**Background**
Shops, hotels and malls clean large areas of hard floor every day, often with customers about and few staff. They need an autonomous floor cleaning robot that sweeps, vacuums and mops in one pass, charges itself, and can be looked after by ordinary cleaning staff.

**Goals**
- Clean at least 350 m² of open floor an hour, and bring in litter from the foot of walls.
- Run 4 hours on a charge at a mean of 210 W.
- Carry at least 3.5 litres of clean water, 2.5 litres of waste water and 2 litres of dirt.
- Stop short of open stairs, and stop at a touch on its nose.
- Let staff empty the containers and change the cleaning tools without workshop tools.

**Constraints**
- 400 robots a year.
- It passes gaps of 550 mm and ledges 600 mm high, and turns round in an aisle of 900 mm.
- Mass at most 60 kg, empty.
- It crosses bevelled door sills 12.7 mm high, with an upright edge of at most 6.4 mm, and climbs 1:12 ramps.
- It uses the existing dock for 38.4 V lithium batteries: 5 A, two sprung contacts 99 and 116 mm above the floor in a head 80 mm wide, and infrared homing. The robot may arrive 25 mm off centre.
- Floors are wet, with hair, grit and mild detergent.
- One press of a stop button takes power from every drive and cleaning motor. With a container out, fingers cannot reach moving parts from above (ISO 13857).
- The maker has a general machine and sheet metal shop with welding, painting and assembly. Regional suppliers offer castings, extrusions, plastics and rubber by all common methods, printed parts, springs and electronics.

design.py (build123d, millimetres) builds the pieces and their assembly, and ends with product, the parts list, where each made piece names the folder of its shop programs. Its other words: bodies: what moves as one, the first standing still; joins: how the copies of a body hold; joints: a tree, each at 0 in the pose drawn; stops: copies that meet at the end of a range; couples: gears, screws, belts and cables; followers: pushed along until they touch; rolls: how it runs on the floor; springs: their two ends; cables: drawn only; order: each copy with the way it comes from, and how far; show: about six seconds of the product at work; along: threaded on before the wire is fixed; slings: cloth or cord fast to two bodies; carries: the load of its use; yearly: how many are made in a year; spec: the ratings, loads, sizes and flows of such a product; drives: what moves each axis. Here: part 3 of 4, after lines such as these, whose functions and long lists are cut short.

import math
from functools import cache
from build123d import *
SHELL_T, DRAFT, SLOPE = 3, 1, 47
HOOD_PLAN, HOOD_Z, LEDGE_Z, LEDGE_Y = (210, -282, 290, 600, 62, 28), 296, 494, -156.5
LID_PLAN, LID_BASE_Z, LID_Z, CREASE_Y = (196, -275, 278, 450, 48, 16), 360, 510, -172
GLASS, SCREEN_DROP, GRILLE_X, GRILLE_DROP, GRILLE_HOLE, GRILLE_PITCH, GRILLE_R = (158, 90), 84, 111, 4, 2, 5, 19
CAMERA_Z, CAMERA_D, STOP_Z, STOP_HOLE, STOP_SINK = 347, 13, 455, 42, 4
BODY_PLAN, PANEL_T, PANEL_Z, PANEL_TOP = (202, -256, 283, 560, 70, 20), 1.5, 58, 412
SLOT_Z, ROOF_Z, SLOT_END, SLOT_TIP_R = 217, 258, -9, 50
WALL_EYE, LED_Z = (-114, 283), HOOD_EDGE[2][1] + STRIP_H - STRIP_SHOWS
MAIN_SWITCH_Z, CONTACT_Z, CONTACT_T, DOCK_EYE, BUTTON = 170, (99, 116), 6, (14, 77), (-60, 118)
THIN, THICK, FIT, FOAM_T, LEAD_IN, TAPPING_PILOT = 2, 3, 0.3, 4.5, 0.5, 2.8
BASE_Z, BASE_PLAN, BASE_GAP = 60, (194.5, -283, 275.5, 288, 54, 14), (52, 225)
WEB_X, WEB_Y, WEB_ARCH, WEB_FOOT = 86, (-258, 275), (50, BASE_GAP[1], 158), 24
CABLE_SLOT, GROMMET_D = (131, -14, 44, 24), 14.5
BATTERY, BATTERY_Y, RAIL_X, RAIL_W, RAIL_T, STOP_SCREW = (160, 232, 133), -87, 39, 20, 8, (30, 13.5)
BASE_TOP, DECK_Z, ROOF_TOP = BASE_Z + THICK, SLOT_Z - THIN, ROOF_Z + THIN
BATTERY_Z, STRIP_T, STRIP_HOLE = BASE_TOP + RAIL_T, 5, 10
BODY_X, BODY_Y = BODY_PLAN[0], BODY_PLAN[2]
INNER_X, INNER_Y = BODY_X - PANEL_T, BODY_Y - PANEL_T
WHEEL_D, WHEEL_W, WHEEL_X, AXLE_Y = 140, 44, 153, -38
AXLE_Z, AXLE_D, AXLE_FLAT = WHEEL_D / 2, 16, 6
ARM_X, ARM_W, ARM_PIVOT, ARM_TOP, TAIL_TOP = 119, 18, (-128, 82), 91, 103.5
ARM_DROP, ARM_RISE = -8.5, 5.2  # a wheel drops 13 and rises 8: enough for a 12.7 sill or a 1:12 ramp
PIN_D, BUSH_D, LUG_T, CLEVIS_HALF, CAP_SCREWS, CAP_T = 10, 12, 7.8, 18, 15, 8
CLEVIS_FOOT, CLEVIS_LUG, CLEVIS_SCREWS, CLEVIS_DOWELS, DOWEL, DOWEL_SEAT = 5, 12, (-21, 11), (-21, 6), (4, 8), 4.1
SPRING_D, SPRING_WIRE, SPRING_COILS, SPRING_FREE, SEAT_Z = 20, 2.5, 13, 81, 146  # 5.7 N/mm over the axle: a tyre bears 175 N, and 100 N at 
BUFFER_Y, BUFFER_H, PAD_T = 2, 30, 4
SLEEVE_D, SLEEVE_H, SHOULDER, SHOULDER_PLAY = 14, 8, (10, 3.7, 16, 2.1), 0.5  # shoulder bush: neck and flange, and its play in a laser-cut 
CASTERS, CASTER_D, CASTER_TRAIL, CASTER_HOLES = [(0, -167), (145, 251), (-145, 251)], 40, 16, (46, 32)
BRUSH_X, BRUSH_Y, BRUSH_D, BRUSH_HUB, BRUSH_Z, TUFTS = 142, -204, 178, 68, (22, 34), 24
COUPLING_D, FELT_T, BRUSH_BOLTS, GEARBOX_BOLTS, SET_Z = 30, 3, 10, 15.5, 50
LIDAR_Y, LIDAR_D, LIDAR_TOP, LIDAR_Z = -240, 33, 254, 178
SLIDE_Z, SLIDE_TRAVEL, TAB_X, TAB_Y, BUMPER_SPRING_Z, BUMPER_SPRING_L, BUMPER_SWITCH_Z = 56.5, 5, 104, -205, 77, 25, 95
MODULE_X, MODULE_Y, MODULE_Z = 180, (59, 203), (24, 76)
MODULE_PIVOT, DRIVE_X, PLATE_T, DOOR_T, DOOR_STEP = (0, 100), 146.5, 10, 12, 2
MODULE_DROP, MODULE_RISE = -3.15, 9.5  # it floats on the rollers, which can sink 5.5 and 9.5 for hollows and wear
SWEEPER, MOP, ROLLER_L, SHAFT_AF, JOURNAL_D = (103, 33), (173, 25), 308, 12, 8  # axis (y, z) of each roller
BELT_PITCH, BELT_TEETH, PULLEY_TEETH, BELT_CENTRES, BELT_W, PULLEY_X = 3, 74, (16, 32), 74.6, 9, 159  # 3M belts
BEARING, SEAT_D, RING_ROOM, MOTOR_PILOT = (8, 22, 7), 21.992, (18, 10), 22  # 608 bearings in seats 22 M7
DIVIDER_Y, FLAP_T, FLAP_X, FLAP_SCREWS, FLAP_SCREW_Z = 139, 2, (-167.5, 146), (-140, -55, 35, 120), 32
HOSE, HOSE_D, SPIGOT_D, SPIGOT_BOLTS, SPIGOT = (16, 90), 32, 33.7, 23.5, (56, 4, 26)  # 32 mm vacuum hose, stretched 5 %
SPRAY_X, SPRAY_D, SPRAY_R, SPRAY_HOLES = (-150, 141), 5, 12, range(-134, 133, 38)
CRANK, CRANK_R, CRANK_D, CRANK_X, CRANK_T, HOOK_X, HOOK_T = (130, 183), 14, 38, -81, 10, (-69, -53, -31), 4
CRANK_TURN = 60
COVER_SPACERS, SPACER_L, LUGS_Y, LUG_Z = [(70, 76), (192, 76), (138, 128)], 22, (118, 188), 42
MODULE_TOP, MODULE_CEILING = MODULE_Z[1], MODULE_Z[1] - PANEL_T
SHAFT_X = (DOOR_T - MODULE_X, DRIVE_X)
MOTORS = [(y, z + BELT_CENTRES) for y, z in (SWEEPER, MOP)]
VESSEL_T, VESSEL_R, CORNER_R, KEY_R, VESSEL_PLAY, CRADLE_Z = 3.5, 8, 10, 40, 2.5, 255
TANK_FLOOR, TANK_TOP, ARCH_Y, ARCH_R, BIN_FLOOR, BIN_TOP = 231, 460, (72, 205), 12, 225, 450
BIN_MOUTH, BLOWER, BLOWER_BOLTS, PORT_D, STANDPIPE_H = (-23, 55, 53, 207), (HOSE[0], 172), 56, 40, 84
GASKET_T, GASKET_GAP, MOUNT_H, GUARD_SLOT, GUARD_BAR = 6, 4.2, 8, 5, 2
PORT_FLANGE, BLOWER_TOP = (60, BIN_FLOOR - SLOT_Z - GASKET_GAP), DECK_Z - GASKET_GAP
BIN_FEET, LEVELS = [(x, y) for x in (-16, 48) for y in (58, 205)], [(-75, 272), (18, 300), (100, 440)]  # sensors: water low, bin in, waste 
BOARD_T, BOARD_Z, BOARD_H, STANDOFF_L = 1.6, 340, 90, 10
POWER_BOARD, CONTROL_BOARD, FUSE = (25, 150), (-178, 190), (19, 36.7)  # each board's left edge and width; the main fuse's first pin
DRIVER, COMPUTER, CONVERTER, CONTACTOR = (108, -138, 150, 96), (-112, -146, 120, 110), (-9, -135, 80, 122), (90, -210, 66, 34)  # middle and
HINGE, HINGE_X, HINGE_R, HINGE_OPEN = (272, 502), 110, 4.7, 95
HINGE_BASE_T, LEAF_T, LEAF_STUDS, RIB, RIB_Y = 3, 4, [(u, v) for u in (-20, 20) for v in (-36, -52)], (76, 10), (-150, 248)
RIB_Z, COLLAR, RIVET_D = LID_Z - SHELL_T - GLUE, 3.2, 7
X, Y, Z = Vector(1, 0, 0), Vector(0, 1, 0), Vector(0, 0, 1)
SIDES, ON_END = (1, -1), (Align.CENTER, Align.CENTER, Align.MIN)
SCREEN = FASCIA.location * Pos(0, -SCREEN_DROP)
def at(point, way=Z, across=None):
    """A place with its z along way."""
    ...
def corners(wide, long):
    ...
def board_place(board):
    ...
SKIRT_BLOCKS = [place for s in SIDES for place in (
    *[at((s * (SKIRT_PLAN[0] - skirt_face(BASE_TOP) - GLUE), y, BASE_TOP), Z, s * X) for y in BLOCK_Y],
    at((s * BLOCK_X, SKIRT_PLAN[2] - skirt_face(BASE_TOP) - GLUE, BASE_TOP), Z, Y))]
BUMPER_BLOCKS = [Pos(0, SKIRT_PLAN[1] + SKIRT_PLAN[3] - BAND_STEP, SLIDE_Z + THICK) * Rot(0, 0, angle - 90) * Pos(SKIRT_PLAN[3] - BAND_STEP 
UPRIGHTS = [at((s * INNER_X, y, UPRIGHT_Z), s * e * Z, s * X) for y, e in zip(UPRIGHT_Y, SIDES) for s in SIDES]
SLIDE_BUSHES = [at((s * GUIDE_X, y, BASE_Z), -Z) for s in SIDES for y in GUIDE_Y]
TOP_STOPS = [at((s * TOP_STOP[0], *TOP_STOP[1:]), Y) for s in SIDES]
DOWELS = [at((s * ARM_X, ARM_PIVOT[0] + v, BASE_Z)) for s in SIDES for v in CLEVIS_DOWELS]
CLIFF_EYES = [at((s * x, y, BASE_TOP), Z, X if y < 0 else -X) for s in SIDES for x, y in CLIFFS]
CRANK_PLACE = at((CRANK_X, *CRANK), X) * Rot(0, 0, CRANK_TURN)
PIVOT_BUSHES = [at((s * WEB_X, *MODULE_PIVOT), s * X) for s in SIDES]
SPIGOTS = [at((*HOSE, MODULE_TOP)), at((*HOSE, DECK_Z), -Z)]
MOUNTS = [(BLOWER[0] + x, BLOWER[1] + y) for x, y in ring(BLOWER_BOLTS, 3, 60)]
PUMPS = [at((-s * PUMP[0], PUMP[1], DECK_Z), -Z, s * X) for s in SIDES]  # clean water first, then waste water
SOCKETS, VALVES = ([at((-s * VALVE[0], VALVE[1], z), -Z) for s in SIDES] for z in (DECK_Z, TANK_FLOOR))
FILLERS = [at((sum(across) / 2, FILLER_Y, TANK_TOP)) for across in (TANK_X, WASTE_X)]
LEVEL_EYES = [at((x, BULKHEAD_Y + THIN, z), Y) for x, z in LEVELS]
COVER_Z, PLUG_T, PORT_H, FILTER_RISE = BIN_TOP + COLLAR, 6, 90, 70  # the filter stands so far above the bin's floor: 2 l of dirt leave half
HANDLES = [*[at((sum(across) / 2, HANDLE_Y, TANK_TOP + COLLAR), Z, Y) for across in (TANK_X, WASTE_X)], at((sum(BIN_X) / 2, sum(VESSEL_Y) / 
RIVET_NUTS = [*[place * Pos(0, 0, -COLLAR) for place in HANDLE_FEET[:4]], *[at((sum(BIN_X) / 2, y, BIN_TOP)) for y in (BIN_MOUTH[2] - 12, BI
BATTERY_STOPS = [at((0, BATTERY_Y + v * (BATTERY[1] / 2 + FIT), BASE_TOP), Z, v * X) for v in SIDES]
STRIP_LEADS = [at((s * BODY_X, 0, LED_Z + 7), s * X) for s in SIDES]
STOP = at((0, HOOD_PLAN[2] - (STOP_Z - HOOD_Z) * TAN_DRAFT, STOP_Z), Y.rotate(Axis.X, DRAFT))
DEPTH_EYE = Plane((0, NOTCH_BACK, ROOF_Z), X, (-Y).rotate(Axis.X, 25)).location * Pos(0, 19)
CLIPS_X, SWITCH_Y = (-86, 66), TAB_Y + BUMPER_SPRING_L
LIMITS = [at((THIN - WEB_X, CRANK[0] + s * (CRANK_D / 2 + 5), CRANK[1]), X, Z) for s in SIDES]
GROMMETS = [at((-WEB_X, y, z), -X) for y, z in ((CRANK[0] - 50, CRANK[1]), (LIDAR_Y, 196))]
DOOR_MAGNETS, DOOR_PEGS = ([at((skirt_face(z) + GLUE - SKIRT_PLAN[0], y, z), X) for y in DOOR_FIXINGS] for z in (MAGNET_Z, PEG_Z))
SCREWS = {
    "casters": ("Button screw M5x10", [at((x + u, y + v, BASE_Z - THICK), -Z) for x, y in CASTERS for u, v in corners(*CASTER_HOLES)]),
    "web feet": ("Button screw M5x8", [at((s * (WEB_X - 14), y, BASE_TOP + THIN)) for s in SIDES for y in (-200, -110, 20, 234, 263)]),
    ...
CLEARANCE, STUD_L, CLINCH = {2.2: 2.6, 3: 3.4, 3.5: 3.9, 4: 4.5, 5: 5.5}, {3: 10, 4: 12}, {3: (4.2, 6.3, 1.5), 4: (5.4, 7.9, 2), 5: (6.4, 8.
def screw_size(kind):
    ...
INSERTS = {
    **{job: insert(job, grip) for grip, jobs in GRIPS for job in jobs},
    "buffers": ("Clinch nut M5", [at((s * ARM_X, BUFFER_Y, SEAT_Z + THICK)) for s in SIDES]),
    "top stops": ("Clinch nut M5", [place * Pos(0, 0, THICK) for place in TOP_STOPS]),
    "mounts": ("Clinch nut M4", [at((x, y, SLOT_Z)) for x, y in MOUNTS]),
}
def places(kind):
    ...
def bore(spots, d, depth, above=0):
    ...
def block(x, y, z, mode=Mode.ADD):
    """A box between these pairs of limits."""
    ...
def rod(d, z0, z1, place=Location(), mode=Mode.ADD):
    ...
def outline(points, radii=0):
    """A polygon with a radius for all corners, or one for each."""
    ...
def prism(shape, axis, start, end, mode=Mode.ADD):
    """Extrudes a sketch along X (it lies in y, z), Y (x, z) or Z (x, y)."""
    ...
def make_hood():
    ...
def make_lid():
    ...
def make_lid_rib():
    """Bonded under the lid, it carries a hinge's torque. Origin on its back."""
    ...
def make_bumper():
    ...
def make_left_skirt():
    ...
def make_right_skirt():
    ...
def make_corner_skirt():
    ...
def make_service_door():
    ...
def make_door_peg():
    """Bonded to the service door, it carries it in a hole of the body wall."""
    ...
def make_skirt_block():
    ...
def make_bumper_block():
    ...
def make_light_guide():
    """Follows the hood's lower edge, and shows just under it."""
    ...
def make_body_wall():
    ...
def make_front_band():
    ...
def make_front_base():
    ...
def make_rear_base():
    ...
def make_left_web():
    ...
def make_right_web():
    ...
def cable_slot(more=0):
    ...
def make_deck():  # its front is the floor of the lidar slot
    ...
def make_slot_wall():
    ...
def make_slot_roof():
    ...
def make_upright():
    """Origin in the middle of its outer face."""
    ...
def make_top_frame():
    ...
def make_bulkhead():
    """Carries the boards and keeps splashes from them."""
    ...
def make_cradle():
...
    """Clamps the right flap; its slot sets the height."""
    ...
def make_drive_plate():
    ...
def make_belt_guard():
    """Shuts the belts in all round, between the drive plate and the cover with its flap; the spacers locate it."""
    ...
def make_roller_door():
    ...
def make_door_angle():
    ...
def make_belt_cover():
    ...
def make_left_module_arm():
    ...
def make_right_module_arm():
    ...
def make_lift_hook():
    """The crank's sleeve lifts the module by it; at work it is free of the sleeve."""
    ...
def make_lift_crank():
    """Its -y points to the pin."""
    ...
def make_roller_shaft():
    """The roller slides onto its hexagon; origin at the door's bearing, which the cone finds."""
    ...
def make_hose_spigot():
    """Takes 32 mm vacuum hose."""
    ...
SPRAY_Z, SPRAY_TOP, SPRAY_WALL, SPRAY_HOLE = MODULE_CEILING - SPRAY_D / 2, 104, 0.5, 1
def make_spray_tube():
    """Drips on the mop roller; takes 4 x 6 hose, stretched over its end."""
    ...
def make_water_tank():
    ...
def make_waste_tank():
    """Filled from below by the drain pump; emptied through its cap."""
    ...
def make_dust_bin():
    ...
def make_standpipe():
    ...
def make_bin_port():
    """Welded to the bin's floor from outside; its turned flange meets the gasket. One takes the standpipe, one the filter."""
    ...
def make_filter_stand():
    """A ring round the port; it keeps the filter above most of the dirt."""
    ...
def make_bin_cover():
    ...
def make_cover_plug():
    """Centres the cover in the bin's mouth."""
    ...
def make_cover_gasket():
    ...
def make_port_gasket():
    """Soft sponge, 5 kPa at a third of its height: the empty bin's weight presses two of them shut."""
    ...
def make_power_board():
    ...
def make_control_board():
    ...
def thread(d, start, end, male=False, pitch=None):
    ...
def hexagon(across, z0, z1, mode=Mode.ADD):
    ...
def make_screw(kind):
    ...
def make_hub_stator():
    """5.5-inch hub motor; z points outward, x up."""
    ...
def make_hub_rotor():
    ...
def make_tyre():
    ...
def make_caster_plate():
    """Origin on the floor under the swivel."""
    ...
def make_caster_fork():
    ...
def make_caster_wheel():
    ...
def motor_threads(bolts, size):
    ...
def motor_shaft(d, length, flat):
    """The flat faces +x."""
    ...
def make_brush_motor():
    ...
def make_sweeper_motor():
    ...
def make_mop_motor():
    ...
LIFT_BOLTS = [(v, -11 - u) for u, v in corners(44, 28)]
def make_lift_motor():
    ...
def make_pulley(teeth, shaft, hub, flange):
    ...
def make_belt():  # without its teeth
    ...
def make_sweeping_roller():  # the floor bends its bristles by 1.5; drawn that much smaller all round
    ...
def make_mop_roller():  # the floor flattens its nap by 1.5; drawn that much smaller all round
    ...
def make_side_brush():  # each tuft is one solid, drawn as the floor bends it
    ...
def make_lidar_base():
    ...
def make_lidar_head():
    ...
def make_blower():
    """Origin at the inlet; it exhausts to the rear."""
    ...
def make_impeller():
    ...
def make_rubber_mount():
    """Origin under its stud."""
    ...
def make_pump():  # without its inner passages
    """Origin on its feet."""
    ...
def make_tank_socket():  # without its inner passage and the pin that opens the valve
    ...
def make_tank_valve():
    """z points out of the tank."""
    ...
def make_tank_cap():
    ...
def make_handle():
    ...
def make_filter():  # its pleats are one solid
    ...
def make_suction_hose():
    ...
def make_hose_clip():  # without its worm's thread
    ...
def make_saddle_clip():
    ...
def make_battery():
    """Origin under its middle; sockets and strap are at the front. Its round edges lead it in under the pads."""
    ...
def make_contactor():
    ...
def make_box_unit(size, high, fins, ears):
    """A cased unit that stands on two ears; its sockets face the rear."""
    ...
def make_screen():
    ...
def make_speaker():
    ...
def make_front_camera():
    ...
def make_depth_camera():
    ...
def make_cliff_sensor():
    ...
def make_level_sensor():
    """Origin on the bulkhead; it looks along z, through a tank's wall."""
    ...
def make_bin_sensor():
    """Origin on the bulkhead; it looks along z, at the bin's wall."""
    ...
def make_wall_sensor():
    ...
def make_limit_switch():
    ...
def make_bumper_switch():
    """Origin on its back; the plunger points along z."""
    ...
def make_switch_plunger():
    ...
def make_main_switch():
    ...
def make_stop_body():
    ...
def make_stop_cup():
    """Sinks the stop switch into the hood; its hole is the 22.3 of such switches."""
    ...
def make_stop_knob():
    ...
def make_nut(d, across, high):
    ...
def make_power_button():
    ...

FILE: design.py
def make_dock_eye():
    return round_piece([(0, -12), (6.5, -12), (7.4, -PANEL_T - 0.1), (6.9, -PANEL_T - 0.1), (6.9, 0), (9.5, 0), (9, 2), (5, 2), (4, -6), (0, -6)])


def sector(start, end):
    return outline([(0, 0), *[(12 * math.cos(math.radians(a)), 12 * math.sin(math.radians(a))) for a in (start, (start + end) / 2, end)]])


def make_hinge_base():
    """Origin on the axis, which lies along x. A dog at each end limits the opening."""
    low = LEDGE_Z - HINGE[1]
    with BuildPart() as base:
        rod(2 * HINGE_R, -20, 20, at((0, 0, 0), X))
        prism(sector(250, 290), X, -20, 20, Mode.INTERSECT)
        block((-16, 16), (-9, 9), (-9, 9), Mode.SUBTRACT)
        rod(4, -20, 20, at((0, 0, 0), X))
        for s in SIDES:
            rod(2 * HINGE_R, 20, 35, at((0, 0, 0), s * X))
            block((s * 20, s * 35), (-3.5, 3.5), (low, 0))
        block((-35, 35), (-21, 3.5), (low, low + HINGE_BASE_T))
        bore([at((u, -14, low + HINGE_BASE_T)) for u in (-27, 27)], CLEARANCE[4], HINGE_BASE_T)
    return base.part


def make_hinge_leaf():
    top = RIB_Z - THIN - HINGE[1]
    with BuildPart() as leaf:
        rod(2 * HINGE_R, -19.9, 19.9, at((0, 0, 0), X))
        prism(outline([(-19.9, -1), (-19.9, -22), (-30, -22), (-30, -60), (30, -60), (30, -22), (19.9, -22), (19.9, -1)]), Z, top - LEAF_T, top)
        bore([at((u, v, top)) for u, v in LEAF_STUDS], CLEARANCE[4], LEAF_T)
        rod(4.02, -20, 20, at((0, 0, 0), X), Mode.SUBTRACT)
        for s in SIDES:
            prism(sector(248, 290 + HINGE_OPEN), X, s * 15.9, s * 20, Mode.SUBTRACT)
    return leaf.part


def make_spacer():
    with BuildPart() as spacer:
        hexagon(7, 0, SPACER_L)
        rod(4, -8, 0)
        rod(4, SPACER_L - 8, SPACER_L, mode=Mode.SUBTRACT)
    return spacer.part


def make_slot_grommet():
    """Origin on the sheet's face."""
    with BuildPart() as grommet:
        prism(cable_slot(), Z, -THIN, 0)
        for z in (0, -THIN - 1):
            prism(cable_slot(0.8), Z, z, z + 1)
        prism(cable_slot(-1), Z, -2 * THIN, THIN, Mode.SUBTRACT)
    return grommet.part


def make_round_grommet(d, t):
    r = d / 2
    return round_piece([(r - 1, 1), (r + 0.8, 1), (r + 0.8, 0), (r, 0), (r, -t), (r + 0.8, -t), (r + 0.8, -t - 1), (r - 1, -t - 1)])


def make_insert(kind):
    d = int(kind[-1])
    if kind.startswith("Stud"):
        return round_piece([(0, 0), (d / 2, 0), (d / 2, STUD_L[d] - 0.4), (d / 2 - 0.4, STUD_L[d]), (0, STUD_L[d])])
    shank, body, high = CLINCH[d]
    return round_piece([(d / 2, -0.9), (shank / 2, -0.9), (shank / 2, 0), (body / 2, 0), (body / 2, high), (d / 2, high)])


def make_lock_nut(d, across, high):
    with BuildPart() as nut:
        hexagon(across, 0, 0.8 * d)
        rod(across - 0.4, 0, high)
        rod(d, 0, high, mode=Mode.SUBTRACT)
    return nut.part


def make_rivet_nut():  # without the legs that fold out behind the wall
    return round_piece([(0, -14), (RIVET_D / 2 - 0.5, -14), (RIVET_D / 2, -13), (RIVET_D / 2, 0), (6, 0), (6, COLLAR), (2.5, COLLAR), (2.5, -12), (0, -12)])


def make_e_clip():
    with BuildPart() as clip:
        add(washer(16, 8, 1))
        prism(outline([(0, 0), (3.3, 0), (3.3, 9), (-3.3, 9), (-3.3, 0)]), Z, 0, 1, Mode.SUBTRACT)
    return clip.part


def disc(d, high):
    return round_piece([(0, 0), (d / 2, 0), (d / 2, high), (0, high)])


def make_dowel():
    r, length = DOWEL[0] / 2, DOWEL[1]
    return round_piece([(0, 0), (r - 0.4, 0), (r, 0.4), (r, length - 0.4), (r - 0.4, length), (0, length)])


def make_buffer():
    return round_piece([(0, 6), (2.5, 6), (2.5, 0), (8, 0), (8, 2 - BUFFER_H), (6, -BUFFER_H), (0, -BUFFER_H)])


if __name__ == "__main__":
    wheels = [at((s * WHEEL_X, AXLE_Y, AXLE_Z), s * X, Z) for s in SIDES]
    pivots = [at((s * ARM_X, *ARM_PIVOT), X) for s in SIDES]
    pins = [at((s * (ARM_X + CLEVIS_HALF), *ARM_PIVOT), -s * X) for s in SIDES]
    seats = [at((s * WEB_X, (BUFFER_Y + AXLE_Y) / 2, SEAT_Z), Z, s * X) for s in SIDES]
    brushes = [Pos(s * BRUSH_X, BRUSH_Y) for s in SIDES]
    brush_motors = [at((s * BRUSH_X, BRUSH_Y, BASE_TOP), -Z, -Y) for s in SIDES]
    roller_motors = [at((DRIVE_X, *axis), X, Z) for axis in MOTORS]
    bearings = [at((x, *axis), X) for axis in (SWEEPER, MOP) for x in (DRIVE_X, SHAFT_X[0] - BEARING[2])]
    switches = [at((s * TAB_X, SWITCH_Y, BUMPER_SWITCH_Z), -Y) for s in SIDES]
    hinges = [Pos(s * HINGE_X, *HINGE) for s in SIDES]
    lift, crank = at((-WEB_X, *CRANK), X, Z), CRANK_PLACE
    lidar, blower = Pos(0, LIDAR_Y, LIDAR_Z), Pos(*BLOWER, BLOWER_TOP)
    feet = [at((s * (WEB_X - THIN), y, 85), s * X) for s in SIDES for y in (-180, -20)]  # beside the battery
    button, stop = at((BUTTON[0], BODY_Y, BUTTON[1]), Y), STOP * Pos(0, 0, -STOP_SINK)

    def copies(piece, spots):
        return [spot * piece for spot in spots]

    def screws_of(kind):
        return copies(make_screw(kind), places(kind))

    def inserts_of(kind):
        return copies(make_insert(kind), places(kind))

    assembly = Compound(children=[
        make_hood(),  # Hood-1
        make_lid(),  # Lid-1
        *copies(make_lid_rib(), [Pos(s * HINGE_X, 0, RIB_Z) for s in SIDES]),  # Lid rib
        make_bumper(),  # Bumper-1
        make_left_skirt(),  # Left skirt-1
        make_right_skirt(),  # Right skirt-1
        make_corner_skirt(),  # Corner skirt-1
        make_service_door(),  # Service door-1
        *copies(make_skirt_block(), SKIRT_BLOCKS),  # Skirt block
        *copies(make_bumper_block(), BUMPER_BLOCKS),  # Bumper block
        *copies(disc(12, 8.8), DOOR_MAGNETS),  # Door magnet
        *copies(make_door_peg(), DOOR_PEGS),  # Door peg
        *copies(make_light_guide(), [at((x, 0, 0), X) for x in (BODY_X, -BODY_X - THICK)]),  # Light guide
        *copies(pad(2.8, 190, 3, 0), [Pos(s * (BODY_X + 1.4), 125, LED_Z) for s in SIDES]),  # LED strip
        make_body_wall(),  # Body wall-1
        make_front_band(),  # Front band-1
        make_front_base(),  # Front base-1
        make_rear_base(),  # Rear base-1
        make_left_web(),  # Left web-1
        make_right_web(),  # Right web-1
        make_deck(),  # Deck-1
        *copies(make_slot_grommet(), [Pos(s * CABLE_SLOT[0], CABLE_SLOT[1], SLOT_Z) for s in SIDES]),  # Slot grommet
        *copies(make_round_grommet(GROMMET_D, THIN), GROMMETS),  # Grommet
        *copies(make_round_grommet(STRIP_HOLE, PANEL_T), STRIP_LEADS),  # Small grommet
        make_slot_wall(),  # Slot wall-1
        make_slot_roof(),  # Slot roof-1

        *copies(make_upright(), UPRIGHTS),  # Upright
        make_top_frame(),  # Top frame-1
        make_bulkhead(),  # Bulkhead-1
        make_cradle(),  # Cradle-1
        *copies(make_battery_stop(), BATTERY_STOPS),  # Battery stop
        *copies(make_battery_rail(), [Pos(s * RAIL_X, BATTERY_Y, z) for z in (BASE_TOP, DECK_Z - RAIL_T) for s in SIDES]),  # Battery rail
        *copies(make_battery_pad(), [Pos(s * RAIL_X, BATTERY_Y, DECK_Z - RAIL_T - FOAM_T) for s in SIDES]),  # Battery pad
        Pos(0, BATTERY_Y, BATTERY_Z) * make_battery(),  # Battery-1
        make_lidar_shelf(),  # Lidar shelf-1
        lidar * make_lidar_base(),  # Lidar base-1
        lidar * make_lidar_head(),  # Lidar head-1
        make_bumper_slide(),  # Bumper slide-1
        *copies(make_shoulder_bush(), SLIDE_BUSHES + PIVOT_BUSHES),  # Shoulder bush
        *copies(make_switch_angle(), [Pos(s * TAB_X, SWITCH_Y, BASE_TOP) for s in SIDES]),  # Switch angle
        *copies(make_bumper_spring(), [at((s * TAB_X, TAB_Y, BUMPER_SPRING_Z), Y) for s in SIDES]),  # Bumper spring
        *copies(make_bumper_switch(), switches),  # Bumper switch
        *copies(make_switch_plunger(), switches),  # Switch plunger
        *copies(make_cliff_sensor(), CLIFF_EYES),  # Cliff sensor
        *copies(make_caster_plate(), [Pos(spot) for spot in CASTERS]),  # Caster plate
        *copies(make_caster_fork(), [Pos(spot) for spot in CASTERS]),  # Caster fork
        *copies(make_caster_wheel(), [at((x, y + CASTER_TRAIL, CASTER_D / 2), X) for x, y in CASTERS]),  # Caster wheel
        *copies(make_hub_stator(), wheels),  # Hub stator
        *copies(make_hub_rotor(), wheels),  # Hub rotor
        *copies(make_tyre(), wheels),  # Tyre
        *copies(make_wheel_arm(), pivots),  # Wheel arm
        *copies(make_clevis(), pivots),  # Clevis
        *copies(make_dowel(), DOWELS),  # Dowel
        *copies(make_arm_bush(), [place * at((0, 0, e * ARM_W / 2), -e * Z) for place in pivots for e in SIDES]),  # Arm bush
        *copies(make_pivot_pin(), pins),  # Pivot pin
        *copies(make_e_clip(), [place * Pos(0, 0, GROOVE_Z + 0.02) for place in pins]),  # E-clip
        *copies(make_axle_cap(), [Pos(s * ARM_X, AXLE_Y, AXLE_Z - AXLE_FLAT - CAP_T) for s in SIDES]),  # Axle cap
        *copies(make_spring_seat(), seats),  # Spring seat
        *copies(make_wheel_spring(), [Pos(s * ARM_X, AXLE_Y, ARM_TOP) for s in SIDES]),  # Wheel spring
        *copies(make_sleeve(), [spot * Pos(0, 0, -SLEEVE_H) for job in ("arm sleeves", "seat sleeves", "crank pin") for spot in SCREWS[job][1]]),  # Sleeve
        *copies(make_buffer(), [*[Pos(s * ARM_X, BUFFER_Y, SEAT_Z) for s in SIDES], *TOP_STOPS]),  # Buffer
        *copies(make_stop_pad(), [Pos(s * ARM_X, BUFFER_Y + 2, BASE_TOP) for s in SIDES]),  # Stop pad
        *copies(make_brush_motor(), brush_motors),  # Brush motor
        *copies(motor_shaft(6, 22, 2.5), brush_motors),  # Brush motor shaft
        *copies(make_felt_ring(), [place * Pos(0, 0, BASE_Z - FELT_T) for place in brushes]),  # Felt ring
        *copies(make_brush_coupling(), [place * Pos(0, 0, BRUSH_Z[1]) for place in brushes]),  # Brush coupling
        *copies(make_side_brush(), brushes),  # Side brush
        make_module_hood(),  # Module hood-1
        make_divider(),  # Divider-1
        make_front_flap(),  # Front flap-1
        make_suction_lip(),  # Suction lip-1
        *copies(make_end_seal(), [at((x, 0, 0), X) for x in (DRIVE_X - FLAP_T, SHAFT_X[0])]),  # End seal
        make_mop_gutter(),  # Mop gutter-1
        *copies(make_clamp_strip(), [at((0, y + 2 * PANEL_T + FLAP_T, SCREWS[job][1][0].position.Z), -Y) for y, job in ((MODULE_Y[0], "front flap"), (DIVIDER_Y, "lip"))]),  # Clamp strip
        make_left_flap(),  # Left flap-1
        make_right_flap(),  # Right flap-1
        *copies(make_flap_lug(), [at((-MODULE_X - FLAP_T - THIN, y, LUG_Z), X) for y in LUGS_Y]),  # Flap lug
        make_drive_plate(),  # Drive plate-1
        make_roller_door(),  # Roller door-1
        make_door_angle(),  # Door angle-1
        make_belt_cover(),  # Belt cover-1
        make_belt_guard(),  # Belt guard-1
        *copies(make_spacer(), [at((DRIVE_X + PLATE_T, *spot), X) for spot in COVER_SPACERS]),  # Spacer
        make_left_module_arm(),  # Left module arm-1
        make_right_module_arm(),  # Right module arm-1
        make_lift_hook(),  # Lift hook-1
        *copies(make_roller_shaft(), [at((SHAFT_X[0] + 0.2, *axis), X) for axis in (SWEEPER, MOP)]),  # Roller shaft
        at(((sum(SHAFT_X) - ROLLER_L) / 2, *SWEEPER), X) * make_sweeping_roller(),  # Sweeping roller-1
        at(((sum(SHAFT_X) - ROLLER_L) / 2, *MOP), X) * make_mop_roller(),  # Mop roller-1
        *copies(washer(12.5, BEARING[0], BEARING[2]), bearings),  # Bearing inner ring
        *copies(washer(BEARING[1], 12.6, BEARING[2]), bearings),  # Bearing outer ring
        *copies(make_roller_felt(), [at((x, *axis), X) for x in (DRIVE_X - FELT_T, SHAFT_X[0]) for axis in (SWEEPER, MOP)]),  # Roller felt
        roller_motors[0] * make_sweeper_motor(),  # Sweeper motor-1
        roller_motors[0] * motor_shaft(6, 29, 2.5),  # Sweeper motor shaft-1
        roller_motors[1] * make_mop_motor(),  # Mop motor-1
        roller_motors[1] * motor_shaft(6, 29, 2.5),  # Mop motor shaft-1
        *copies(make_pulley(PULLEY_TEETH[1], JOURNAL_D, 19, -1.2), [at((PULLEY_X, *axis), X) for axis in (SWEEPER, MOP)]),  # Big pulley
        *copies(make_pulley(PULLEY_TEETH[0], 6, 17, 2.5), [at((PULLEY_X, *axis), X) for axis in MOTORS]),  # Small pulley
        *copies(make_belt(), [at((PULLEY_X, *axis), X) for axis in (SWEEPER, MOP)]),  # Belt
        make_spray_tube(),  # Spray tube-1
        at((SPRAY_X[1], MOP[0], SPRAY_Z), X) * round_piece([(0, -6), (1.6, -6), (2.1, -5), (2.1, 0), (2.4, 0), (2.4, 3), (0, 3)]),  # Tube plug-1
        *copies(make_saddle_clip(), [Pos(x, MOP[0], MODULE_CEILING) for x in CLIPS_X]),  # Saddle clip
        *copies(make_hose_spigot(), SPIGOTS),  # Hose spigot
        Pos(*HOSE, MODULE_TOP + SPIGOT[1]) * make_suction_hose(),  # Suction hose-1
        *copies(make_hose_clip(), [place * Pos(0, 0, SPIGOT[1]) * Rot(0, 0, 60) for place in SPIGOTS]),  # Hose clip
        lift * make_lift_motor(),  # Lift motor-1
        lift * Rot(0, 0, CRANK_TURN) * motor_shaft(8, 14.5, 3),  # Lift motor shaft-1
        crank * make_lift_crank(),  # Lift crank-1
        crank * at((CRANK_D / 2 - 3.3, 0, CRANK_T / 2), X) * disc(6, 3),  # Crank magnet-1
        *copies(make_limit_switch(), LIMITS),  # Limit switch
        blower * make_blower(),  # Blower-1
        blower * make_impeller(),  # Impeller-1
        *copies(make_rubber_mount(), [Pos(x, y, DECK_Z) for x, y in MOUNTS]),  # Rubber mount
        *copies(make_port_gasket(), [Pos(*HOSE, SLOT_Z), Pos(*BLOWER, SLOT_Z), Pos(*BLOWER, DECK_Z - GASKET_T)]),  # Port gasket
        *copies(make_pump(), PUMPS),  # Pump
        *copies(make_tank_socket(), SOCKETS),  # Tank socket
        *copies(round_piece([(0, -3), (4.2, -3), (5, 0), (0, 0)]), feet),  # Foot
        *copies(round_piece([(0, -8), (6.7, -8), (8, 0), (0, 0)]), [at((x, y, SLOT_Z), -Z) for x, y in BIN_FEET]),  # Bin foot
        make_water_tank(),  # Water tank-1
        make_waste_tank(),  # Waste tank-1
        *copies(make_tank_valve(), VALVES),  # Tank valve
        *copies(make_tank_cap(), FILLERS),  # Tank cap
        *copies(make_level_sensor(), LEVEL_EYES[::2]),  # Level sensor
        LEVEL_EYES[1] * make_bin_sensor(),  # Bin sensor-1
        make_dust_bin(),  # Dust bin-1
        *copies(make_rivet_nut(), RIVET_NUTS),  # Rivet nut
        *copies(make_handle(), HANDLES),  # Handle
        *copies(make_bin_port(), [Pos(*spot, BIN_FLOOR) for spot in (HOSE, BLOWER)]),  # Bin port
        Pos(*HOSE, BIN_FLOOR + PORT_H) * make_standpipe(),  # Standpipe-1
        Pos(*BLOWER, BIN_FLOOR + VESSEL_T) * make_filter_stand(),  # Filter stand-1
        Pos(*BLOWER, BIN_FLOOR + VESSEL_T + FILTER_RISE) * make_filter(),  # Filter-1
        make_bin_cover(),  # Bin cover-1
        make_cover_plug(),  # Cover plug-1
        make_cover_gasket(),  # Cover gasket-1
        board_place(POWER_BOARD) * make_power_board(),  # Power board-1
        board_place(CONTROL_BOARD) * make_control_board(),  # Control board-1
        *copies(washer(4.2, 3, STANDOFF_L), [spot * Pos(0, 0, -BOARD_T - STANDOFF_L) for spot in SCREWS["boards"][1]]),  # Standoff
        Pos(*DRIVER[:2], ROOF_TOP) * make_box_unit(DRIVER, 33, 14, X),  # Wheel driver-1
        Pos(*COMPUTER[:2], ROOF_TOP) * make_box_unit(COMPUTER, 46, 11, X),  # Computer-1
        Pos(*CONVERTER[:2], ROOF_TOP) * make_box_unit(CONVERTER, 39, 9, Y),  # Converter-1
        Pos(*CONTACTOR[:2], ROOF_TOP) * make_contactor(),  # Contactor-1
        make_sensor_mount(),  # Sensor mount-1
        at((0, -257.6, CAMERA_Z), -Y) * make_front_camera(),  # Front camera-1
        DEPTH_EYE * make_depth_camera(),  # Depth camera-1
        Pos(-178, WALL_EYE[0], ROOF_TOP) * make_wall_sensor(),  # Wall sensor-1
        make_contact_plate(),  # Contact plate-1
        *copies(make_contact_sleeve(), SCREWS["contacts"][1]),  # Contact sleeve
        *copies(make_charging_strip(), [at((0, INNER_Y, z), Y) for z in CONTACT_Z]),  # Charging strip
        *copies(make_dock_eye(), [at((s * DOCK_EYE[0], BODY_Y, DOCK_EYE[1]), Y) for s in SIDES]),  # Dock eye
        button * make_power_button(),  # Power button-1
        button * Pos(0, 0, -PANEL_T - 3) * make_nut(16, 20, 3),  # Button nut-1
        at((0, BODY_Y, MAIN_SWITCH_Z), Y, -X) * make_main_switch(),  # Main switch-1
        STOP * make_stop_cup(),  # Stop cup-1
        stop * make_stop_body(),  # Stop switch-1
        stop * make_stop_knob(),  # Stop knob-1
        stop * Pos(0, 0, -THIN - 3) * make_nut(22, 26, 3),  # Stop nut-1
        *copies(make_hinge_base(), hinges),  # Hinge base
        *copies(make_hinge_leaf(), hinges),  # Hinge leaf
        *copies(disc(12, LID_Z - SHELL_T - LEDGE_Z), [Pos(s * 165, -130, LEDGE_Z) for s in SIDES]),  # Lid buffer
        SCREEN * make_screen(),  # Screen-1
        *copies(make_speaker(), [SCREEN * Pos(s * GRILLE_X, -GRILLE_DROP) for s in SIDES]),  # Speaker
        *screws_of("Button screw M5x10"),  # Button screw M5x10
        *screws_of("Button screw M5x8"),  # Button screw M5x8
        *screws_of("Button screw M5x12"),  # Button screw M5x12
        *screws_of("Button screw M5x16"),  # Button screw M5x16
        *screws_of("Button screw M5x14"),  # Button screw M5x14
        *screws_of("Button screw M5x25"),  # Button screw M5x25
        *screws_of("Cap screw M5x20"),  # Cap screw M5x20
        *screws_of("Button screw M4x10"),  # Button screw M4x10
        *screws_of("Button screw M4x8"),  # Button screw M4x8
        *screws_of("Cap screw M4x6"),  # Cap screw M4x6
        *screws_of("Button screw M4x6"),  # Button screw M4x6
        *screws_of("Button screw M4x12"),  # Button screw M4x12
        *screws_of("Button screw M4x16"),  # Button screw M4x16
        *screws_of("Countersunk screw M4x12"),  # Countersunk screw M4x12
        *screws_of("Button screw M3x16"),  # Button screw M3x16
        *screws_of("Button screw M3x6"),  # Button screw M3x6
        *screws_of("Button screw M3x8"),  # Button screw M3x8
        *screws_of("Button screw M3x10"),  # Button screw M3x10
        *screws_of("Set screw M4x12"),  # Set screw M4x12
        *screws_of("Set screw M3x6"),  # Set screw M3x6
        *screws_of("Tapping screw 3.5x13"),  # Tapping screw 3.5x13
        *screws_of("Tapping screw 2.2x6.5"),  # Tapping screw 2.2x6.5
        *screws_of("Thumb screw M5x16"),  # Thumb screw M5x16
        *copies(make_lock_nut(3, 5.5, 4), places("Lock nut M3")),  # Lock nut M3
        *copies(make_lock_nut(4, 7, 5), places("Lock nut M4")),  # Lock nut M4
        *copies(make_lock_nut(5, 8, 6.2), places("Lock nut M5")),  # Lock nut M5
        *inserts_of("Clinch nut M3"),  # Clinch nut M3
        *inserts_of("Clinch nut M4"),  # Clinch nut M4
        *inserts_of("Clinch nut M5"),  # Clinch nut M5
        *inserts_of("Stud M3"),  # Stud M3
        *inserts_of("Stud M4"),  # Stud M4
    ])


def named(piece, *numbers):
    return [f"{piece}-{n}" for n in numbers or (1,)]


def each(piece, count):
    return named(piece, *range(1, count + 1))


def screws(job, part=slice(None), table=SCREWS):
    """The names of these screws' copies."""
    jobs, (kind, spots) = list(table), table[job]
    first = 1 + sum(len(table[other][1]) for other in jobs[:jobs.index(job)] if table[other][0] == kind)
    return named(kind, *range(first, first + len(spots)))[part]


def half_of(job, n):
    """The left (1) or right (2) half of a job's screws."""
    count = len(SCREWS[job][1]) // 2
    return slice((n - 1) * count, n * count)


def put(names, way=None, travel=100):
    names = names.split(", ") if isinstance(names, str) else names
    return {"put": names, "from": list(way), "travel": travel} if way else {"put": names}


def by_direction(names, spots, travel, sense=1):
    ways = {}
    for name, spot in zip(names, spots):
        ways.setdefault(tuple(round(sense * v, 4) + 0.0 for v in spot.z_axis.direction), []).append(name)
    return [put(names, way, travel) for way, names in ways.items()]


def drive(job, part=slice(None)):
    """The steps that drive these screws, one for each direction."""
    kind, spots = SCREWS[job]
    return by_direction(screws(job, part), spots[part], 12 if kind.startswith("Lock nut") else screw_size(kind)[1] + 3)


def group(name, steps, way=None, travel=100, path=None):
    """Builds something aside, then puts it in."""
    return [{"group": name, "steps": steps}, {"put": ["@" + name], "path": path} if path else put(["@" + name], way, travel)]


def clinched(sheet):
    """The first steps of a group: a sheet, and the nuts and studs that are pressed into it."""
    steps = [put(sheet)]
    for word, sense, travel in (("Clinch", 1, 4), ("Stud", -1, 14)):
        own = {name: spot for name, spot, host in PRESSED if host == sheet and name.startswith(word)}
        steps += by_direction(own, own.values(), travel, sense)
    return steps


def fit(sheets, way, travel):
    """Puts in these sheets, each with its nuts and studs."""
    return [step for sheet in sheets.split(", ") for step in group(sheet.lower(), clinched(sheet), way, travel)]


def hinge(name, on, moves, point, axis, **more):
    return {"name": name, "type": "hinge", "on": on, "moves": moves, "at": list(point), "axis": list(axis), **more}


def made(material, finish, *names, **more):
    return {name: {"folder": name.lower().replace(" ", "_"), "material": material, "finish": finish, **more} for name in names}


def bought(title, finish, material, grams, **more):
    return {"bought": title, "finish": finish, "material": material, "grams": grams, **more}


WHITE, DARK, BLACK, ZINC = "white plastic", "#2e3138 paint", "#17181b plastic", "zinc steel"
HUB = "hub motor 5.5 inch, brushless, 36 V 150 W, with 1024-line encoder and solid tyre"
CASTER, LIDAR = "swivel caster 40 mm, 30 kg", "lidar scanner with its spindle motor, 270 degrees, 25 m, 12 V 3 W"
BRUSH_MOTOR, SWEEPER_MOTOR = "gear motor 37 mm, 24 V 12 W, 30:1, 160 rpm", "brushless motor 57 mm with built-in driver, 24 V 60 W, 2000 rpm"
MOP_MOTOR, LIFT_MOTOR = "planetary gear motor 36 mm, 24 V 25 W, 400 rpm", "worm gear motor 5840, 24 V 8 W, 12 rpm, self-locking"
FAN, MICROSWITCH = "vacuum blower with brushless motor and built-in driver, 24 V 120 W, 4 kPa", "plunger microswitch 24 V 1 A, 6 mm stroke, with its own return spring"
STOP_BUTTON, POWER_BUTTON = "emergency stop switch 22 mm, latching, 2 NC, 24 V 3 A", "push button switch 16 mm, latching, 48 V 2 A"
TORQUE_HINGE = "one-way torque hinge, free to open, 3.5 N m to shut, 95 degree stop"
STANDARDS = {"Button": "ISO7380", "Cap": "ISO4762", "Countersunk": "ISO10642", "Set": "ISO4026", "Tapping": "TAPPING"}
HANDS = (("left", 1, 1), ("right", 2, -1))
CASTER_NAMES = ("front caster", "left caster", "right caster")
ROLLERS = (("sweeper", 1, SWEEPER, "Sweeper motor", "Sweeping roller"), ("mop", 2, MOP, "Mop motor", "Mop roller"))
FRONT, REAR, WEBS, TANKS = "Front base-1", "Rear base-1", ["Left web-1", "Right web-1"], ["Water tank-1", "Waste tank-1"]
HOSTS = [  # the sheets that carry a job's nuts or studs, in equal shares
    ([FRONT], ["slide", "clevises", "switch angles"]), ([FRONT, REAR, REAR], ["casters"]), ([FRONT, FRONT, REAR], ["wall base"]), (([FRONT] * 3 + [REAR] * 2) * 2, ["web feet"]),
    (WEBS, ["spring seats", "module pivots", "deck"]), (WEBS[1:], ["limits"]), (each("Spring seat", 2), ["seat sleeves", "buffers"]), (each("Battery stop", 2), ["battery stops"]),
    (["Lidar shelf-1"], ["lidar shelf", "top stops"]), (["Bumper slide-1"], ["tab pegs"]), (each("Switch angle", 2), ["angle pegs"]), (["Slot wall-1"], ["slot wall", "roof"]),
    (each("Upright", 4), ["uprights", "top frame"]), (each("Upright", 2), ["bulkhead"]), (named("Upright", 1, 3, 2, 4), ["wall uprights"]), (each("Lid rib", 2), ["leaves"]),
    (["Deck-1"], ["cradle", "pump", "socket", "deck spigot", "mounts", "wall deck"]), (["Slot roof-1"], ["driver", "computer", "converter", "contactor", "sensor mount", "wall eye", "wall roof", "band"]),
    (["Left module arm-1", "Right module arm-1"], ["module arms"]), (["Door angle-1"], ["door angle", "door"]), (["Module hood-1"], ["module spigot", "hook", "clips", "gutter"]),
    (["Divider-1"], ["divider"]), (["Clamp strip-1"], ["front flap"]), (["Clamp strip-2"], ["lip"]),
]
PRESSED = [(name, spot, hosts[k * len(hosts) // len(INSERTS[job][1])])
           for hosts, jobs in HOSTS for job in jobs for k, (name, spot) in enumerate(zip(screws(job, table=INSERTS), INSERTS[job][1]))]
WET_SCREWS = {SCREWS[job][0] for job in ("clips", "lip", "gutter", "module arms", "drive plate", "bin handle")}  # these sizes are A2 stainless throughout

pieces = {
    **made("ABS", WHITE, "Hood", "Lid", "Bumper", "Left skirt", "Right skirt", "Corner skirt", "Service door", "Skirt block", "Bumper block", "Door peg", "Battery rail"),
    **made("steel DC01", DARK, "Body wall", "Front band", "Deck", "Slot wall", "Slot roof", "Module hood", "Belt cover"),
    **made("mild steel S235", DARK, "Front base", "Rear base", "Bumper slide"),
    **made("steel DC01", ZINC, "Left web", "Right web", "Upright", "Cradle", "Lidar shelf", "Switch angle", "Flap lug"),
    **made("mild steel S235", ZINC, "Spring seat", "Battery stop", "Left module arm", "Right module arm", "Lift hook", "Door angle"),
    **made("structural steel S355", ZINC, "Axle cap"),
    **made("stainless steel 304", "stainless steel", "Divider", "Clamp strip", "Spray tube"),
    **made("stainless steel 303", "stainless steel", "Roller shaft", "Pivot pin"),
    **made("aluminium 5052-H32", "aluminium", "Top frame", "Bulkhead", "Lid rib"),
    **made("aluminium 6061-T6", "aluminium", "Wheel arm", "Clevis", "Lift crank"),
    **made("aluminium 6061-T6", "#2e3138 anodised aluminium", "Drive plate", "Roller door", "Brush coupling"),
    **made("phosphor bronze", "bronze", "Arm bush", "Shoulder bush"),
    **made("copper", "copper", "Charging strip"),
    **made("acetal (POM)", BLACK, "Sleeve", "Hose spigot", "Contact plate"),
    **made("HDPE", "#8b949c plastic", "Waste tank", "Dust bin", "Standpipe", "Bin port", "Filter stand"),
    **made("HDPE", "#cfe0ea plastic", "Water tank"),
    **made("acrylic", "clear", "Bin cover", "Cover plug"),
    **made("acrylic", "#12404c plastic", "Light guide"),
    **made("PA12", BLACK, "Sensor mount", "Mop gutter", "Belt guard"),
    **made("rubber EPDM", "#34373d rubber", "Front flap", "Suction lip", "Left flap", "Right flap", "End seal", "Stop pad"),
    **made("foam", "black foam", "Port gasket", "Cover gasket", "Battery pad"),
    **made("felt", "dark grey felt", "Felt ring", "Roller felt"),
    **made("spring steel", ZINC, "Wheel spring", "Bumper spring"),
    **made("FR4", "green", "Power board", "Control board"),
    **{kind: {"bought": f"{STANDARDS[kind.split()[0]]} {kind.split()[-1]}", "finish": "stainless steel" if kind in WET_SCREWS else "blackened steel"} for kind, _ in SCREWS.values() if kind.split()[0] in STANDARDS},
    **{f"Clinch nut M{d}": {"bought": f"CLINCH M{d}"} for d in CLINCH},
    **{f"Stud M{d}": {"bought": f"STUD M{d}x{length}"} for d, length in STUD_L.items()},
    **{f"Lock nut M{d}": {"bought": f"ISO10511 M{d}"} for d in CLINCH},
    "Thumb screw M5x16": bought("knurled thumb screw M5x16, with a nylon patch", "stainless steel", "stainless steel 304", 16, threads=[thread(5, (0, 0, 0), (0, 0, -16), True)]),
    "Rivet nut": bought("closed-end rivet nut M5 for plastics, with a 3.2 mm collar", "stainless steel", "stainless steel 304", 5, threads=[thread(5, (0, 0, COLLAR), (0, 0, -12))]),
    "Small grommet": bought("open grommet for a 10 mm hole", "black rubber", "rubber EPDM", 0.3),
    "Grommet": bought("open grommet for a 14.5 mm hole", "black rubber", "rubber EPDM", 1),
    "Slot grommet": bought("oblong grommet for a 44 x 24 slot", "black rubber", "rubber EPDM", 2),
    "E-clip": {"bought": "DIN6799 8"},
    "Standoff": {"bought": "STANDOFF M3x10"},
    "Foot": {"bought": "FOOT 10x3"},
    "Bin foot": {"bought": "FOOT 16x8"},
    "Dowel": {"bought": f"ISO2338 {DOWEL[0]}x{DOWEL[1]}"},
    "Crank magnet": {"bought": "MAGNET 6x3"},
    "Bearing inner ring": {"bought": "BEARING 608", "finish": "stainless steel"},  # S608-2RS C3: stainless, with rubber seals, and the wider clearance for two tight rings
    "Bearing outer ring": {"bought": "BEARING 608", "finish": "stainless steel"},
    "Door magnet": bought("pot magnet 12 x 9", "steel", "steel", 7),
    "Spacer": bought("hexagon spacer M4x22, male and female", "steel", "stainless steel 304", 7, threads=[thread(4, (0, 0, 0), (0, 0, -8), True), thread(4, (0, 0, SPACER_L), (0, 0, SPACER_L - 8))]),
    "Hub stator": bought(HUB, "steel", "steel", 1100),
    "Hub rotor": bought(HUB, "#3a3d44 paint", "aluminium", 1000),
    "Tyre": bought(HUB, "#26272b rubber", "rubber", 400),
    "Caster plate": bought(CASTER, DARK, "steel", 70),
    "Caster fork": bought(CASTER, DARK, "steel", 65),
    "Caster wheel": bought(CASTER, BLACK, "polyurethane", 28),
    "Buffer": bought("rubber buffer 16 x 30, stud M5", "black rubber", "rubber", 12, threads=[thread(5, (0, 0, 0), (0, 0, 6), True)]),
    "Lid buffer": bought("self-adhesive rubber buffer 12 x 13", "grey rubber", "rubber", 2),
    "Rubber mount": bought("rubber mount 10 x 8, M4", "black rubber", "rubber", 3, threads=[thread(4, (0, 0, 0), (0, 0, 4.5), True), thread(4, (0, 0, -8), (0, 0, -2.5))]),
    "Brush motor": bought(BRUSH_MOTOR, "steel", "steel", 220, threads=motor_threads(GEARBOX_BOLTS, 3)),
    "Brush motor shaft": bought(BRUSH_MOTOR, "steel", "steel", 10),
    "Sweeper motor": bought(SWEEPER_MOTOR, "black paint", "aluminium", 480, threads=motor_threads(19, 4)),
    "Sweeper motor shaft": bought(SWEEPER_MOTOR, "steel", "steel", 12),
    "Mop motor": bought(MOP_MOTOR, "steel", "steel", 360, threads=motor_threads(15, 3)),
    "Mop motor shaft": bought(MOP_MOTOR, "steel", "steel", 12),
    "Lift motor": bought(LIFT_MOTOR, "steel", "zinc", 360, threads=[thread(4, (u, v, 0), (u, v, -8)) for u, v in LIFT_BOLTS]),
    "Lift motor shaft": bought(LIFT_MOTOR, "steel", "steel", 14),
    "Big pulley": bought("timing pulley 3M, 32 teeth, no flanges, bore 8", "aluminium", "aluminium", 24, threads=[thread(3, (0, 9.5, 14), (0, 4, 14))]),
    "Small pulley": bought("timing pulley 3M, 16 teeth, flanged, bore 6", "aluminium", "aluminium", 8, threads=[thread(3, (0, 8.5, 14), (0, 3, 14))]),
    "Belt": bought(f"timing belt {BELT_TEETH * BELT_PITCH}-3M-{BELT_W}", "black rubber", "rubber", 6),
    "Side brush": bought("side brush 178 mm, nylon tufts in a moulded hub", "#202227 plastic", "PA6", 75),
    "Sweeping roller": bought("sweeping brush roller 69 x 308, hexagon bore 12 with one round end", "#202227 plastic", "PA6", 300),
    "Mop roller": bought("microfibre mop roller 53 x 308, hexagon bore 12 with one round end", "#6f8fb0 felt", "felt", 220),
    "Saddle clip": bought("saddle clip for 5 mm tube", "stainless steel", "stainless steel 304", 2),
    "Tube plug": bought("tube plug for a 4 mm bore", "black rubber", "rubber EPDM", 1),
    "Suction hose": bought("stretch vacuum hose 32 mm, cloth and wire reinforced, with cuffs", "#3a3d44 rubber", "rubber", 40, tube=HOSE_D + 4),
    "Hose clip": bought("worm-drive hose clip 25 to 40 x 9", "stainless steel", "stainless steel 304", 14),
    "Blower": bought(FAN, BLACK, "PA6-GF30", 480),
    "Impeller": bought(FAN, "aluminium", "aluminium", 70),
    "Filter": bought("pleated cartridge filter 68 x 120, rubber cuff", "#f0ead8 felt", "felt", 70),
    "Pump": bought("self-priming diaphragm pump 24 V 6 W, 0.4 l/min, with a 0.2 bar anti-drip valve", BLACK, "PP", 210),
    "Tank socket": bought("tank coupling socket with 4 mm barb", "#2a62b8 plastic", "acetal (POM)", 14),
    "Tank valve": bought("self-closing tank valve in a push-in grommet", "#2a62b8 rubber", "rubber EPDM", 6),
    "Tank cap": bought("vented push-in tank cap 40 mm", "#2a62b8 rubber", "rubber EPDM", 16),
    "Handle": bought("bow handle 96 mm", BLACK, "PA6", 16),
    "Battery": bought("LiFePO4 battery 38.4 V 25 Ah, with protection board, thermistor, 40 A fuse and a charge gauge on CAN", "#24508f plastic", "ABS", 9500),
    "Lidar base": bought(LIDAR, BLACK, "aluminium", 150, threads=[thread(3, (u, v, 0), (u, v, 6)) for u, v in corners(40, 40)]),
    "Lidar head": bought(LIDAR, "#565b66 plastic", "PC", 35),
    "Wheel driver": bought("two-channel hub motor servo driver, 24 to 48 V, 15 A a channel, CAN, enable input; it shorts the motors when disabled or unpowered", "black paint", "aluminium", 420),
    "Computer": bought("fanless navigation computer with Wi-Fi and IMU, 12 V 15 W", "aluminium", "aluminium", 620),
    "Converter": bought("potted DC/DC converter, 30 to 60 V in, 24 V 20 A out", "aluminium", "aluminium", 560),
    "Contactor": bought("sealed DC contactor, breaks 50 A at 60 V DC, coil 12 V 3 W", BLACK, "PBT", 160),
    "Screen": bought("7-inch touch panel computer, 1024 x 600, 12 V 6 W", "#2b3fc4 plastic", "glass", 330),
    "Speaker": bought("loudspeaker 44 mm, 4 ohm 3 W", "#8a8d93 plastic", "ABS", 28),
    "Front camera": bought("USB camera module 34 x 34, M12 lens, 5 V 1 W", "black plastic", "FR4", 14),
    "Depth camera": bought("USB depth camera 62 x 17, 5 V 2 W", "black plastic", "aluminium", 30),
    "Wall sensor": bought("time-of-flight wall sensor, 5 V", "#111216 plastic", "ABS", 10),
    "Cliff sensor": bought("infrared cliff sensor, 5 V", BLACK, "ABS", 4),
    "Level sensor": bought("capacitive sensor 12 mm in a snap-in bezel, range 8 mm, 5 V", BLACK, "PBT", 8),
    "Bin sensor": bought("infrared proximity sensor 12 mm in a snap-in bezel, range 2 to 30 mm, 5 V", BLACK, "PBT", 6),

    "Contact sleeve": bought("brass spacer sleeve 3.2 x 4.5 x 6", "brass", "brass", 0.4),
    "Dock eye": bought("infrared docking receiver in a snap-in bezel, 5 V", "chrome", "ABS", 4),
    "Limit switch": bought("Hall limit switch, 5 V", "#d9a520 plastic", "PBT", 4),
    "Bumper switch": bought(MICROSWITCH, BLACK, "PBT", 6, threads=[thread(3, (u, 0, 0), (u, 0, 7)) for u in (-5, 5)]),
    "Switch plunger": bought(MICROSWITCH, "#c0281e plastic", "acetal (POM)", 0.3),
    "LED strip": bought("side-lit LED strip, cyan, 24 V 1 W", "white plastic", "silicone", 3),
    "Main switch": bought("rocker switch 22 x 30, 2 poles, 48 V 30 A, as an isolator", BLACK, "PA6", 24),
    "Power button": bought(POWER_BUTTON, "stainless steel", "stainless steel 304", 16, threads=[thread(16, (0, 0, 0), (0, 0, -12), True, 1)]),
    "Button nut": bought("panel nut M16x1", "steel", "brass", 3, threads=[thread(16, (0, 0, 0), (0, 0, 3), False, 1)]),
    "Stop switch": bought(STOP_BUTTON, "stainless steel", "stainless steel 304", 45, threads=[thread(22, (0, 0, 0), (0, 0, -14), True, 1)]),
    "Stop cup": bought("recessed mounting cup for 22 mm switches", "#c9c9c9 plastic", "ABS", 6),
    "Stop knob": bought(STOP_BUTTON, "#b81d18 plastic", "PA6", 6),
    "Stop nut": bought("panel nut M22x1", "steel", "brass", 4, threads=[thread(22, (0, 0, 0), (0, 0, 3), False, 1)]),
    "Hinge base": bought(TORQUE_HINGE, "white paint", "steel", 55),
    "Hinge leaf": bought(TORQUE_HINGE, "white paint", "steel", 105),
}

bodies = {
    "frame": ["Front base-1"],
    "lid": ["Lid-1", "Screen-1", *each("Speaker", 2), *each("Lid rib", 2), *each("Hinge leaf", 2), *screws("leaves")],
    "bumper": ["Bumper-1", "Bumper slide-1", *each("Bumper block", 4), *screws("bumper"), *screws("tab pegs")],
    "lidar": ["Lidar head-1"],
    "impeller": ["Impeller-1"],
    "crank": ["Lift motor shaft-1", "Lift crank-1", "Crank magnet-1", "Sleeve-5", *screws("crank pin"), *screws("crank")],
    "module": [*[f"{n}-1" for n in ("Module hood", "Divider", "Front flap", "Suction lip", "Left flap", "Right flap", "Mop gutter", "Drive plate", "Roller door", "Door angle", "Belt cover", "Belt guard", "Left module arm",
                                    "Right module arm", "Lift hook", "Sweeper motor", "Mop motor", "Spray tube", "Tube plug", "Hose spigot", "Hose clip")],
               *each("Clamp strip", 2), *each("Flap lug", 2), *each("Spacer", 3), *each("Bearing outer ring", 4), *each("Belt", 2), *each("Saddle clip", 2), *each("End seal", 2), *each("Roller felt", 4),
               *[name for job in ("module arms", "door angle", "belt cover", "drive plate", "lugs", "sweeper motor", "mop motor", "module spigot", "divider", "hook", "front flap", "lip", "gutter", "clips", "door") for name in screws(job)]],
}
joints = [
    # The lid's 5 N m stay under the hinges' 7 at every angle; fully open, it stands past centre. It lifts with 9 N at its front.
    hinge("lid", "frame", "lid", (0, *HINGE), -X, range=[0, HINGE_OPEN], holds_by=["Hinge base-1", "Hinge leaf-1"]),
    {"name": "bumper", "type": "slide", "on": "frame", "moves": "bumper", "at": [0, -243, SLIDE_Z], "axis": list(Y), "range": [0, SLIDE_TRAVEL]},
    hinge("lidar", "frame", "lidar", (0, LIDAR_Y, SLOT_Z), Z),
    hinge("blower", "frame", "impeller", (*BLOWER, BLOWER_TOP - 37), Z),
    hinge("lift", "frame", "crank", (-WEB_X, *CRANK), X, range=[-CRANK_TURN, 180 - CRANK_TURN]),
    hinge("module", "frame", "module", (0, *MODULE_PIVOT), X, range=[MODULE_DROP, MODULE_RISE]),
]
stops = [{"joint": "lid", "at": 0, "between": ["Lid-1", "Lid buffer-1"]}, {"joint": "lid", "at": HINGE_OPEN, "between": ["Hinge leaf-1", "Hinge base-1"]},
         *[{"joint": "bumper", "at": end, "between": ["Bumper slide-1", "Shoulder bush-1"]} for end in (0, SLIDE_TRAVEL)]]
followers = [{"joint": "module", "between": ["Lift hook-1", "Sleeve-5"], "toward": -1}]
drives = [
    {"joint": "lidar", "by": ["Lidar base-1", "Lidar head-1"], "rated": 0.005, "peak": 0.01, "speed": 3600},
    {"joint": "blower", "by": ["Blower-1", "Impeller-1"], "rated": 0.05, "peak": 0.1, "speed": 108000},
    {"joint": "lift", "by": ["Lift motor-1", "Lift motor shaft-1"], "rated": 2.5, "peak": 6, "speed": 72, "brake": True},  # it has no brake, but its worm locks itself
]
couples, springs = [], []
for hand, n, s in HANDS:
    arm, wheel, brush, plunger = (f"{hand} {word}" for word in ("arm", "wheel", "brush", "plunger"))
    bodies[arm] = [f"Wheel arm-{n}", f"Hub stator-{n}", f"Axle cap-{n}", f"Sleeve-{n}", *named("Arm bush", 2 * n - 1, 2 * n), *screws("axle caps", half_of("axle caps", n)), screws("arm sleeves")[n - 1]]
    bodies[wheel] = [f"Hub rotor-{n}", f"Tyre-{n}"]
    bodies[brush] = [f"Brush motor shaft-{n}", f"Brush coupling-{n}", f"Side brush-{n}", screws("couplings")[n - 1], *screws("brushes", half_of("brushes", n))]
    bodies[plunger] = [f"Switch plunger-{n}"]
    joints += [
        hinge(f"{hand} suspension", "frame", arm, (s * ARM_X, *ARM_PIVOT), X, range=[ARM_DROP, ARM_RISE]),
        hinge(wheel, arm, wheel, (s * WHEEL_X, AXLE_Y, AXLE_Z), X),
        hinge(brush, "frame", brush, (s * BRUSH_X, BRUSH_Y, BASE_TOP), -s * Z),
        {"name": plunger, "type": "slide", "on": "frame", "moves": plunger, "at": [s * TAB_X, SWITCH_Y - 14, BUMPER_SWITCH_Z], "axis": list(Y), "range": [0, 6]},
    ]
    stops += [{"joint": f"{hand} suspension", "at": ARM_DROP, "between": [f"Wheel arm-{n}", f"Stop pad-{n}"]}, {"joint": f"{hand} suspension", "at": ARM_RISE, "between": [f"Wheel arm-{n}", f"Buffer-{n}"]}]
    followers.append({"joint": plunger, "between": [f"Switch plunger-{n}", "Bumper slide-1"], "toward": -1})
    springs += [{"copy": f"Wheel spring-{n}", "from": ["frame", [s * ARM_X, AXLE_Y, SEAT_Z]], "to": [arm, [s * ARM_X, AXLE_Y, ARM_TOP]]},
                {"copy": f"Bumper spring-{n}", "from": ["frame", [s * TAB_X, SWITCH_Y, BUMPER_SPRING_Z]], "to": ["bumper", [s * TAB_X, TAB_Y, BUMPER_SPRING_Z]]}]
    drives += [{"joint": wheel, "by": [f"Hub stator-{n}", f"Hub rotor-{n}"], "rated": 4, "peak": 10, "speed": 816},
               {"joint": brush, "by": [f"Brush motor-{n}", f"Brush motor shaft-{n}"], "rated": 0.45, "peak": 1.2, "speed": 960}]
for n, (name, (x, y)) in enumerate(zip(CASTER_NAMES, CASTERS), 1):
    bodies[name], bodies[f"{name} wheel"] = [f"Caster fork-{n}"], [f"Caster wheel-{n}"]
    joints += [hinge(name, "frame", name, (x, y, 50), Z), hinge(f"{name} wheel", name, f"{name} wheel", (x, y + CASTER_TRAIL, CASTER_D / 2), X)]
for (name, n, axis, case, roller), rated, speed in zip(ROLLERS, (0.5, 0.9), (6000, 1200)):
    bodies[name] = [f"Roller shaft-{n}", f"{roller}-1", f"Big pulley-{n}", *named("Bearing inner ring", 2 * n - 1, 2 * n), screws("big pulleys")[n - 1]]
    bodies[f"{name} rotor"] = [f"{case} shaft-1", f"Small pulley-{n}", screws("small pulleys")[n - 1]]
    joints += [hinge(name, "module", name, (0, *axis), X), hinge(f"{name} rotor", "module", f"{name} rotor", (DRIVE_X, *MOTORS[n - 1]), X)]
    couples.append({"follows": f"{name} rotor", "drive": name, "between": [f"Small pulley-{n}", f"Big pulley-{n}"], "belt": f"Belt-{n}"})
    drives.append({"joint": name, "by": [f"{case}-1", f"{case} shaft-1"], "rated": rated, "peak": 2.5 * rated, "speed": speed})
for name, _, host in PRESSED:
    next((names for names in bodies.values() if host in names), []).append(name)


def joined(how, host, *guests):
    return [[guest, host, how] for guest in guests]


SKIRTS = (("Left skirt-1", 1, (1, 2, 3, 4)), ("Right skirt-1", -1, (5, 6)), ("Corner skirt-1", -1, (7, 8)))
joins = [
    *[[name, host, "press"] for name, _, host in PRESSED],
    *[pair for shell, _, blocks in SKIRTS for pair in joined("glue", shell, *named("Skirt block", *blocks))],
    *joined("glue", "Bumper-1", *each("Bumper block", 4)),
    *joined("glue", "Service door-1", *each("Door magnet", 2), *each("Door peg", 2)),
    *joined("magnet", "Body wall-1", *each("Door magnet", 2)),
    *joined("glue", "Body wall-1", *each("Light guide", 2), *each("LED strip", 2)),
    *joined("snap", "Body wall-1", "Main switch-1", *each("Dock eye", 2), *each("Small grommet", 2)),
    *joined("snap", "Deck-1", *each("Slot grommet", 2)),
    *joined("snap", "Right web-1", *each("Grommet", 2)),
    *joined("snap", "Bulkhead-1", *each("Level sensor", 2), "Bin sensor-1"),
    *joined("glue", "Lid-1", "Screen-1", *each("Speaker", 2), *each("Lid rib", 2)),
    *joined("glue", "Hood-1", "Stop cup-1", *each("Lid buffer", 2)),
    *joined("glue", "Front base-1", *each("Battery rail", 2), *each("Stop pad", 2), *each("Felt ring", 2)),
    *[[f"Battery pad-{n}", f"Battery rail-{n + 2}", "glue"] for n in (1, 2)],
    *joined("glue", WEBS[0], *named("Foot", 1, 2)), *joined("glue", WEBS[1], *named("Foot", 3, 4)),
    *joined("glue", "Deck-1", *each("Port gasket", 3), *each("Bin foot", 4), *named("Battery rail", 3, 4)),
    *joined("glue", "Sensor mount-1", "Depth camera-1"),
    *joined("press", "Bulkhead-1", *each("Standoff", 12)),
    *[[f"Arm bush-{k}", f"Wheel arm-{(k + 1) // 2}", "press"] for k in range(1, 5)],
    *[[f"Dowel-{k}", f"Clevis-{(k + 1) // 2}", "press"] for k in range(1, 5)],
    *[[f"E-clip-{n}", f"Pivot pin-{n}", "snap"] for n in (1, 2)],
    *joined("press", "Drive plate-1", *named("Bearing outer ring", 1, 3)),
    *joined("press", "Roller door-1", *named("Bearing outer ring", 2, 4)),  # all four also with retaining compound
    *[[f"Bearing inner ring-{2 * n - 1}", f"Roller shaft-{n}", "press"] for n in (1, 2)],
    *joined("glue", "Belt cover-1", "Left flap-1"),
    *joined("glue", "Drive plate-1", "End seal-1", *named("Roller felt", 1, 2)), *joined("glue", "Roller door-1", "End seal-2", *named("Roller felt", 3, 4)),
    *joined("clamp", "Suction hose-1", *each("Hose clip", 2), *each("Hose spigot", 2)),
    *joined("press", "Spray tube-1", "Tube plug-1"),
    *joined("clamp", "Spray tube-1", *each("Saddle clip", 2)),
    *joined("glue", "Lift crank-1", "Crank magnet-1"),
    *[pair for n, name in enumerate(TANKS, 1) for pair in (*joined("press", name, f"Tank valve-{n}", f"Tank cap-{n}"), [name, "Deck-1", "rests"])],
    *joined("weld", "Dust bin-1", *each("Bin port", 2)),  # spin welds, from outside
    *joined("weld", "Bin port-1", "Standpipe-1"),  # hot-plate weld, before the port goes in
    *joined("press", "Bin port-2", "Filter stand-1", "Filter-1"),
    *joined("glue", "Bin cover-1", "Cover plug-1", "Cover gasket-1"),
